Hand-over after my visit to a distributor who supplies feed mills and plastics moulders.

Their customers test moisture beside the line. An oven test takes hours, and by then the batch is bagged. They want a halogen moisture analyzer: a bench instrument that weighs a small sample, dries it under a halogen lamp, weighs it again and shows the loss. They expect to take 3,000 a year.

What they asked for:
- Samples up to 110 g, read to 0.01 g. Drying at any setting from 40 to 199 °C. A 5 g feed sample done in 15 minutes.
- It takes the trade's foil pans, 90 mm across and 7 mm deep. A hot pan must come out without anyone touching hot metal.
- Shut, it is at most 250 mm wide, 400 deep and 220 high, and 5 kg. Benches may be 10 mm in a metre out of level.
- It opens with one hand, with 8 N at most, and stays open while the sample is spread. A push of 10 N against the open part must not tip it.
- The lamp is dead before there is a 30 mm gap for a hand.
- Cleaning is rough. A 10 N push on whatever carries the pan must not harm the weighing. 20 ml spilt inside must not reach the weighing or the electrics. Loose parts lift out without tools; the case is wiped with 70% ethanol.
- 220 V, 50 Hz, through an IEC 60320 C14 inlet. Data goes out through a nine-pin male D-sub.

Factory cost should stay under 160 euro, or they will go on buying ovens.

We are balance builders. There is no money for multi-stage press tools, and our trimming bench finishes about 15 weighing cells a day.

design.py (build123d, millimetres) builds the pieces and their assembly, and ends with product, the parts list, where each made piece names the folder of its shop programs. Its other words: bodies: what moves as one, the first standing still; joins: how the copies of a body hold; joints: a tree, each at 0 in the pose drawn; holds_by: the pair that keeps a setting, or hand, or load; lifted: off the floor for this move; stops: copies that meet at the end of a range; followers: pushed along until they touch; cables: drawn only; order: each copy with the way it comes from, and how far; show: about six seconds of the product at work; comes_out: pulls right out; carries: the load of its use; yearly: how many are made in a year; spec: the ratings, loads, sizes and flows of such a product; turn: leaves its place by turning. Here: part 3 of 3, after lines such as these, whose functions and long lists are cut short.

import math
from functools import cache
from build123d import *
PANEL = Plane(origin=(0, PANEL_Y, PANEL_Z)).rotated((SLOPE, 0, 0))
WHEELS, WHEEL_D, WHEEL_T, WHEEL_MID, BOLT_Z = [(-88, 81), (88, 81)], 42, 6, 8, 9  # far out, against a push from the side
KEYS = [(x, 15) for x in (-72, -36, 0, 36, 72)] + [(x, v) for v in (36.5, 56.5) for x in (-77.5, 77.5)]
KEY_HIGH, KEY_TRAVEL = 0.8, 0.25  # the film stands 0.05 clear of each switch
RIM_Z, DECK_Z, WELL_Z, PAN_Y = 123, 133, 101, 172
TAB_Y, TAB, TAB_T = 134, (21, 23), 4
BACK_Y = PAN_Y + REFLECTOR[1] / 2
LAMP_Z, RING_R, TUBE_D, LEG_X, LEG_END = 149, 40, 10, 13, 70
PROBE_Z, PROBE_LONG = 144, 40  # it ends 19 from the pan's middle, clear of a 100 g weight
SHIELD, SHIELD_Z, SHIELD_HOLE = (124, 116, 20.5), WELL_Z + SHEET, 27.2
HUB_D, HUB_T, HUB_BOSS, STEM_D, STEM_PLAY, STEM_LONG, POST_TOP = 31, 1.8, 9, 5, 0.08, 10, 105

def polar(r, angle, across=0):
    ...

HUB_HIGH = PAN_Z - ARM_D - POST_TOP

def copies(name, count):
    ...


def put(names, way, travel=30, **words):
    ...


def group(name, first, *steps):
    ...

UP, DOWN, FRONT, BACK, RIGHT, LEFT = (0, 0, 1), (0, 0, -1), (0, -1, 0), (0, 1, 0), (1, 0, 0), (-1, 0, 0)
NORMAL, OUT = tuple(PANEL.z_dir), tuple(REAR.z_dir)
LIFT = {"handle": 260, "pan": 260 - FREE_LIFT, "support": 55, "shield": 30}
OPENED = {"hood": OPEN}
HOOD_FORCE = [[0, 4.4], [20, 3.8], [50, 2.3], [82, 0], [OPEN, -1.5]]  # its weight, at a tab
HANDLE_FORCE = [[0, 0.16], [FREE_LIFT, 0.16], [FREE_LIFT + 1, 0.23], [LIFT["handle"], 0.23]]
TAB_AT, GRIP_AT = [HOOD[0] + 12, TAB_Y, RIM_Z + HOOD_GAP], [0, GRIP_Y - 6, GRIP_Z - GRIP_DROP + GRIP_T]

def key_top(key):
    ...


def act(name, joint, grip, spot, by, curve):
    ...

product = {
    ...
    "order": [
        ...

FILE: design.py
        group("cell", "Cell beam-1", put(copies("Strain gauge", 2) + ["Span resistor-1"], UP), put(copies("Strain gauge", 4)[2:], DOWN), put("Bridge board-1", LEFT), put("Post-1", UP), put("Post screw-1", DOWN, 40),
              group("plate", "Cell plate-1", put(copies("Beam dowel", 2), UP)), put("@plate", DOWN),
              put(copies("Beam screw", 2) + ["Overload screw-1", "Earth stud-1"], DOWN), put("Lock nut-1", DOWN), *[put(name, UP) for name in copies("Earth stud nut", 2)],
              group("guard", "Cell guard-1", put("Lift stop nut-1", UP)), put("@guard", UP, 90), put(copies("Guard screw", 2) + ["Lift stop screw-1"], UP, 50)),
        put(["@cell"], UP, 60), put(copies("Plate screw", 6), UP, 50), put(["Power board-1", "Main board-1"], UP, 50), put(copies("Board screw", 8), UP, 50),
        group("hood", "Hood-1", group("insert", "Hood insert-1", put("Window-1", BACK, 15)), put("@insert", UP, 70),
              group("heat shield", "Heat shield-1", put(copies("Stand-off", 6) + ["Hood earth screw-1"], UP), put(["Cut-out-1", "Lamp terminal-1", "Hood earth nut-1"], DOWN, 45),
                    put(copies("Cut-out screw", 2) + ["Terminal screw-1"], DOWN, 50), put(copies("Cut-out nut", 2) + ["Terminal nut-1"], UP)),
              put("@heat shield", DOWN, 60), put(copies("Heat shield screw", 4), DOWN, 65), put("Reflector-1", DOWN, 60), put(copies("Reflector screw", 4), DOWN, 60),
              put(["Crown clip-1", "Neck clip-1"], DOWN, 60), put(copies("Clip screw", 2), DOWN, 60),
              {"put": ["Probe-1"], "path": [[0, PROBE_LONG + 2, 0], [0, 0, -40]]}, {"put": ["Probe nut-1"], "path": [[0, -PROBE_LONG - 2, 0], [0, 0, -40]]},
              # The lamp's ends go into their holes aslant, and its crown is swung up until it clicks into the clip
              {"put": ["Lamp-1"], "turn": {"at": [0, BACK_Y, LAMP_Z], "axis": RIGHT, "angle": 9}, "path": [[0, *polar(-12.5, 9)], [0, 0, -45]]},
              group("liner", "Hood frame-1", put("Conduit bush-1", DOWN)), put("@liner", DOWN, 60), put(copies("Frame screw", 4), DOWN, 50)),
        group("top", "Cover-1", put("Side plug-1", RIGHT), put(["Grommet-1", "Post grommet-1", "Fan pad-1"], UP), put("Display-1", UP),
              group("keypad", "Key board-1", *[put([f"Key switch-{i}", f"Key button-{i}"], NORMAL) for i in range(1, 10)],
                    group("film", "Keypad-1", put("Display pane-1", -PANEL.z_dir)), put("@film", NORMAL)), put("@keypad", UP),
              group("chamber", "Chamber-1", put(["Fan-1", "Fan rotor-1"], DOWN, 50), put(["Hood switch-1", "Switch plunger-1"], DOWN, 55), put(copies("Switch screw", 2) + ["Cable clamp-1"], DOWN, 60),
                    put("Floor sheet-1", UP, 40), put(copies("Floor screw", 4) + ["Floor earth screw-1"], UP, 45), put("Floor earth nut-1", DOWN)),
              put("@chamber", UP, 60), put(copies("Deck screw", 4), DOWN, 50)),
        put("@top", UP, 90), put(copies("Case screw", 4), DOWN, 60), put("Post cap-1", UP),
        group("shield", "Draft shield-1", put("Shield collar-1", UP)), put("@shield", UP, 40),
        group("support", "Support hub-1", put(copies("Support arm", 3), UP), put("Cross pin-1", BACK)),
        group("handle", "Cradle-1", put("Grip-1", FRONT)), put("@handle", UP, 40), put("@support", UP, 40), put("Pan-1", UP, 40),
        put("@hood", UP, 60), put("Hinge pin-1", RIGHT, 155),
    ],
    "show": [{"move": OPENED, "seconds": 1.1}, {"move": {"handle": 50}, "seconds": 0.7}, {"move": {"handle": 0}, "seconds": 0.7}, {"move": {"hood": 0}, "seconds": 1.1},
             {"move": {"start key": KEY_TRAVEL}, "seconds": 0.2}, {"move": {"start key": 0}, "seconds": 0.2}, {"light": True, "seconds": 0.5}, {"move": {"fan": 1440}, "seconds": 1.5, "steady": True}],
    "spec": {
        "size": [None, None, 180], "volts": 220, "watts": 400, "hot": {"Lamp-1": 500},
        "wetted": ["Pan-1"], "meets": ["water", "ethanol"], "range_c": [40, 199],
        "acts": [
            act("level the case", "right foot", "Foot wheel-2", [WHEELS[1][0] + WHEEL_D / 2, WHEELS[1][1], WHEEL_MID], [["Foot bolt-2", "Foot insert-2"], "the case's weight on the thread and the bench"], [[0, 45], [-30, 35], [-5 * 360, 35]]),
            act("open the hood", "hood", "Hood-1", TAB_AT, [], HOOD_FORCE),
            act("put in the draft shield", "shield", "Draft shield-1", [SHIELD[0] / 2, PAN_Y, SHIELD_Z + 15], [], [[LIFT["shield"], -1.1], [0, -1.1]]),
            act("seat the pan support", "support", "Support hub-1", [HUB_D / 2, PAN_Y, POST_TOP + HUB_HIGH - 1], [], [[LIFT["support"], -0.18], [0, -0.18]]),
            act("lower the pan by its handle", "handle", "Grip-1", GRIP_AT, [], [[rise, -force] for rise, force in HANDLE_FORCE[::-1]]),
            act("shut the hood", "hood", "Hood-1", [*TAB_AT[:2], TAB_AT[2] + TAB_T], [], [[angle, -force] for angle, force in HOOD_FORCE[::-1]]),
            act("key press", "start key", "Keypad-1", key_top(KEYS[1]), ["the bought switch's snap dome, pressed through the film"], [[0, 0.5], [0.12, 3.4], [0.2, 3.8], [KEY_TRAVEL, 5]]),
            act("lift out the pan", "handle", "Grip-1", GRIP_AT, [], HANDLE_FORCE),
        ],
    },
}
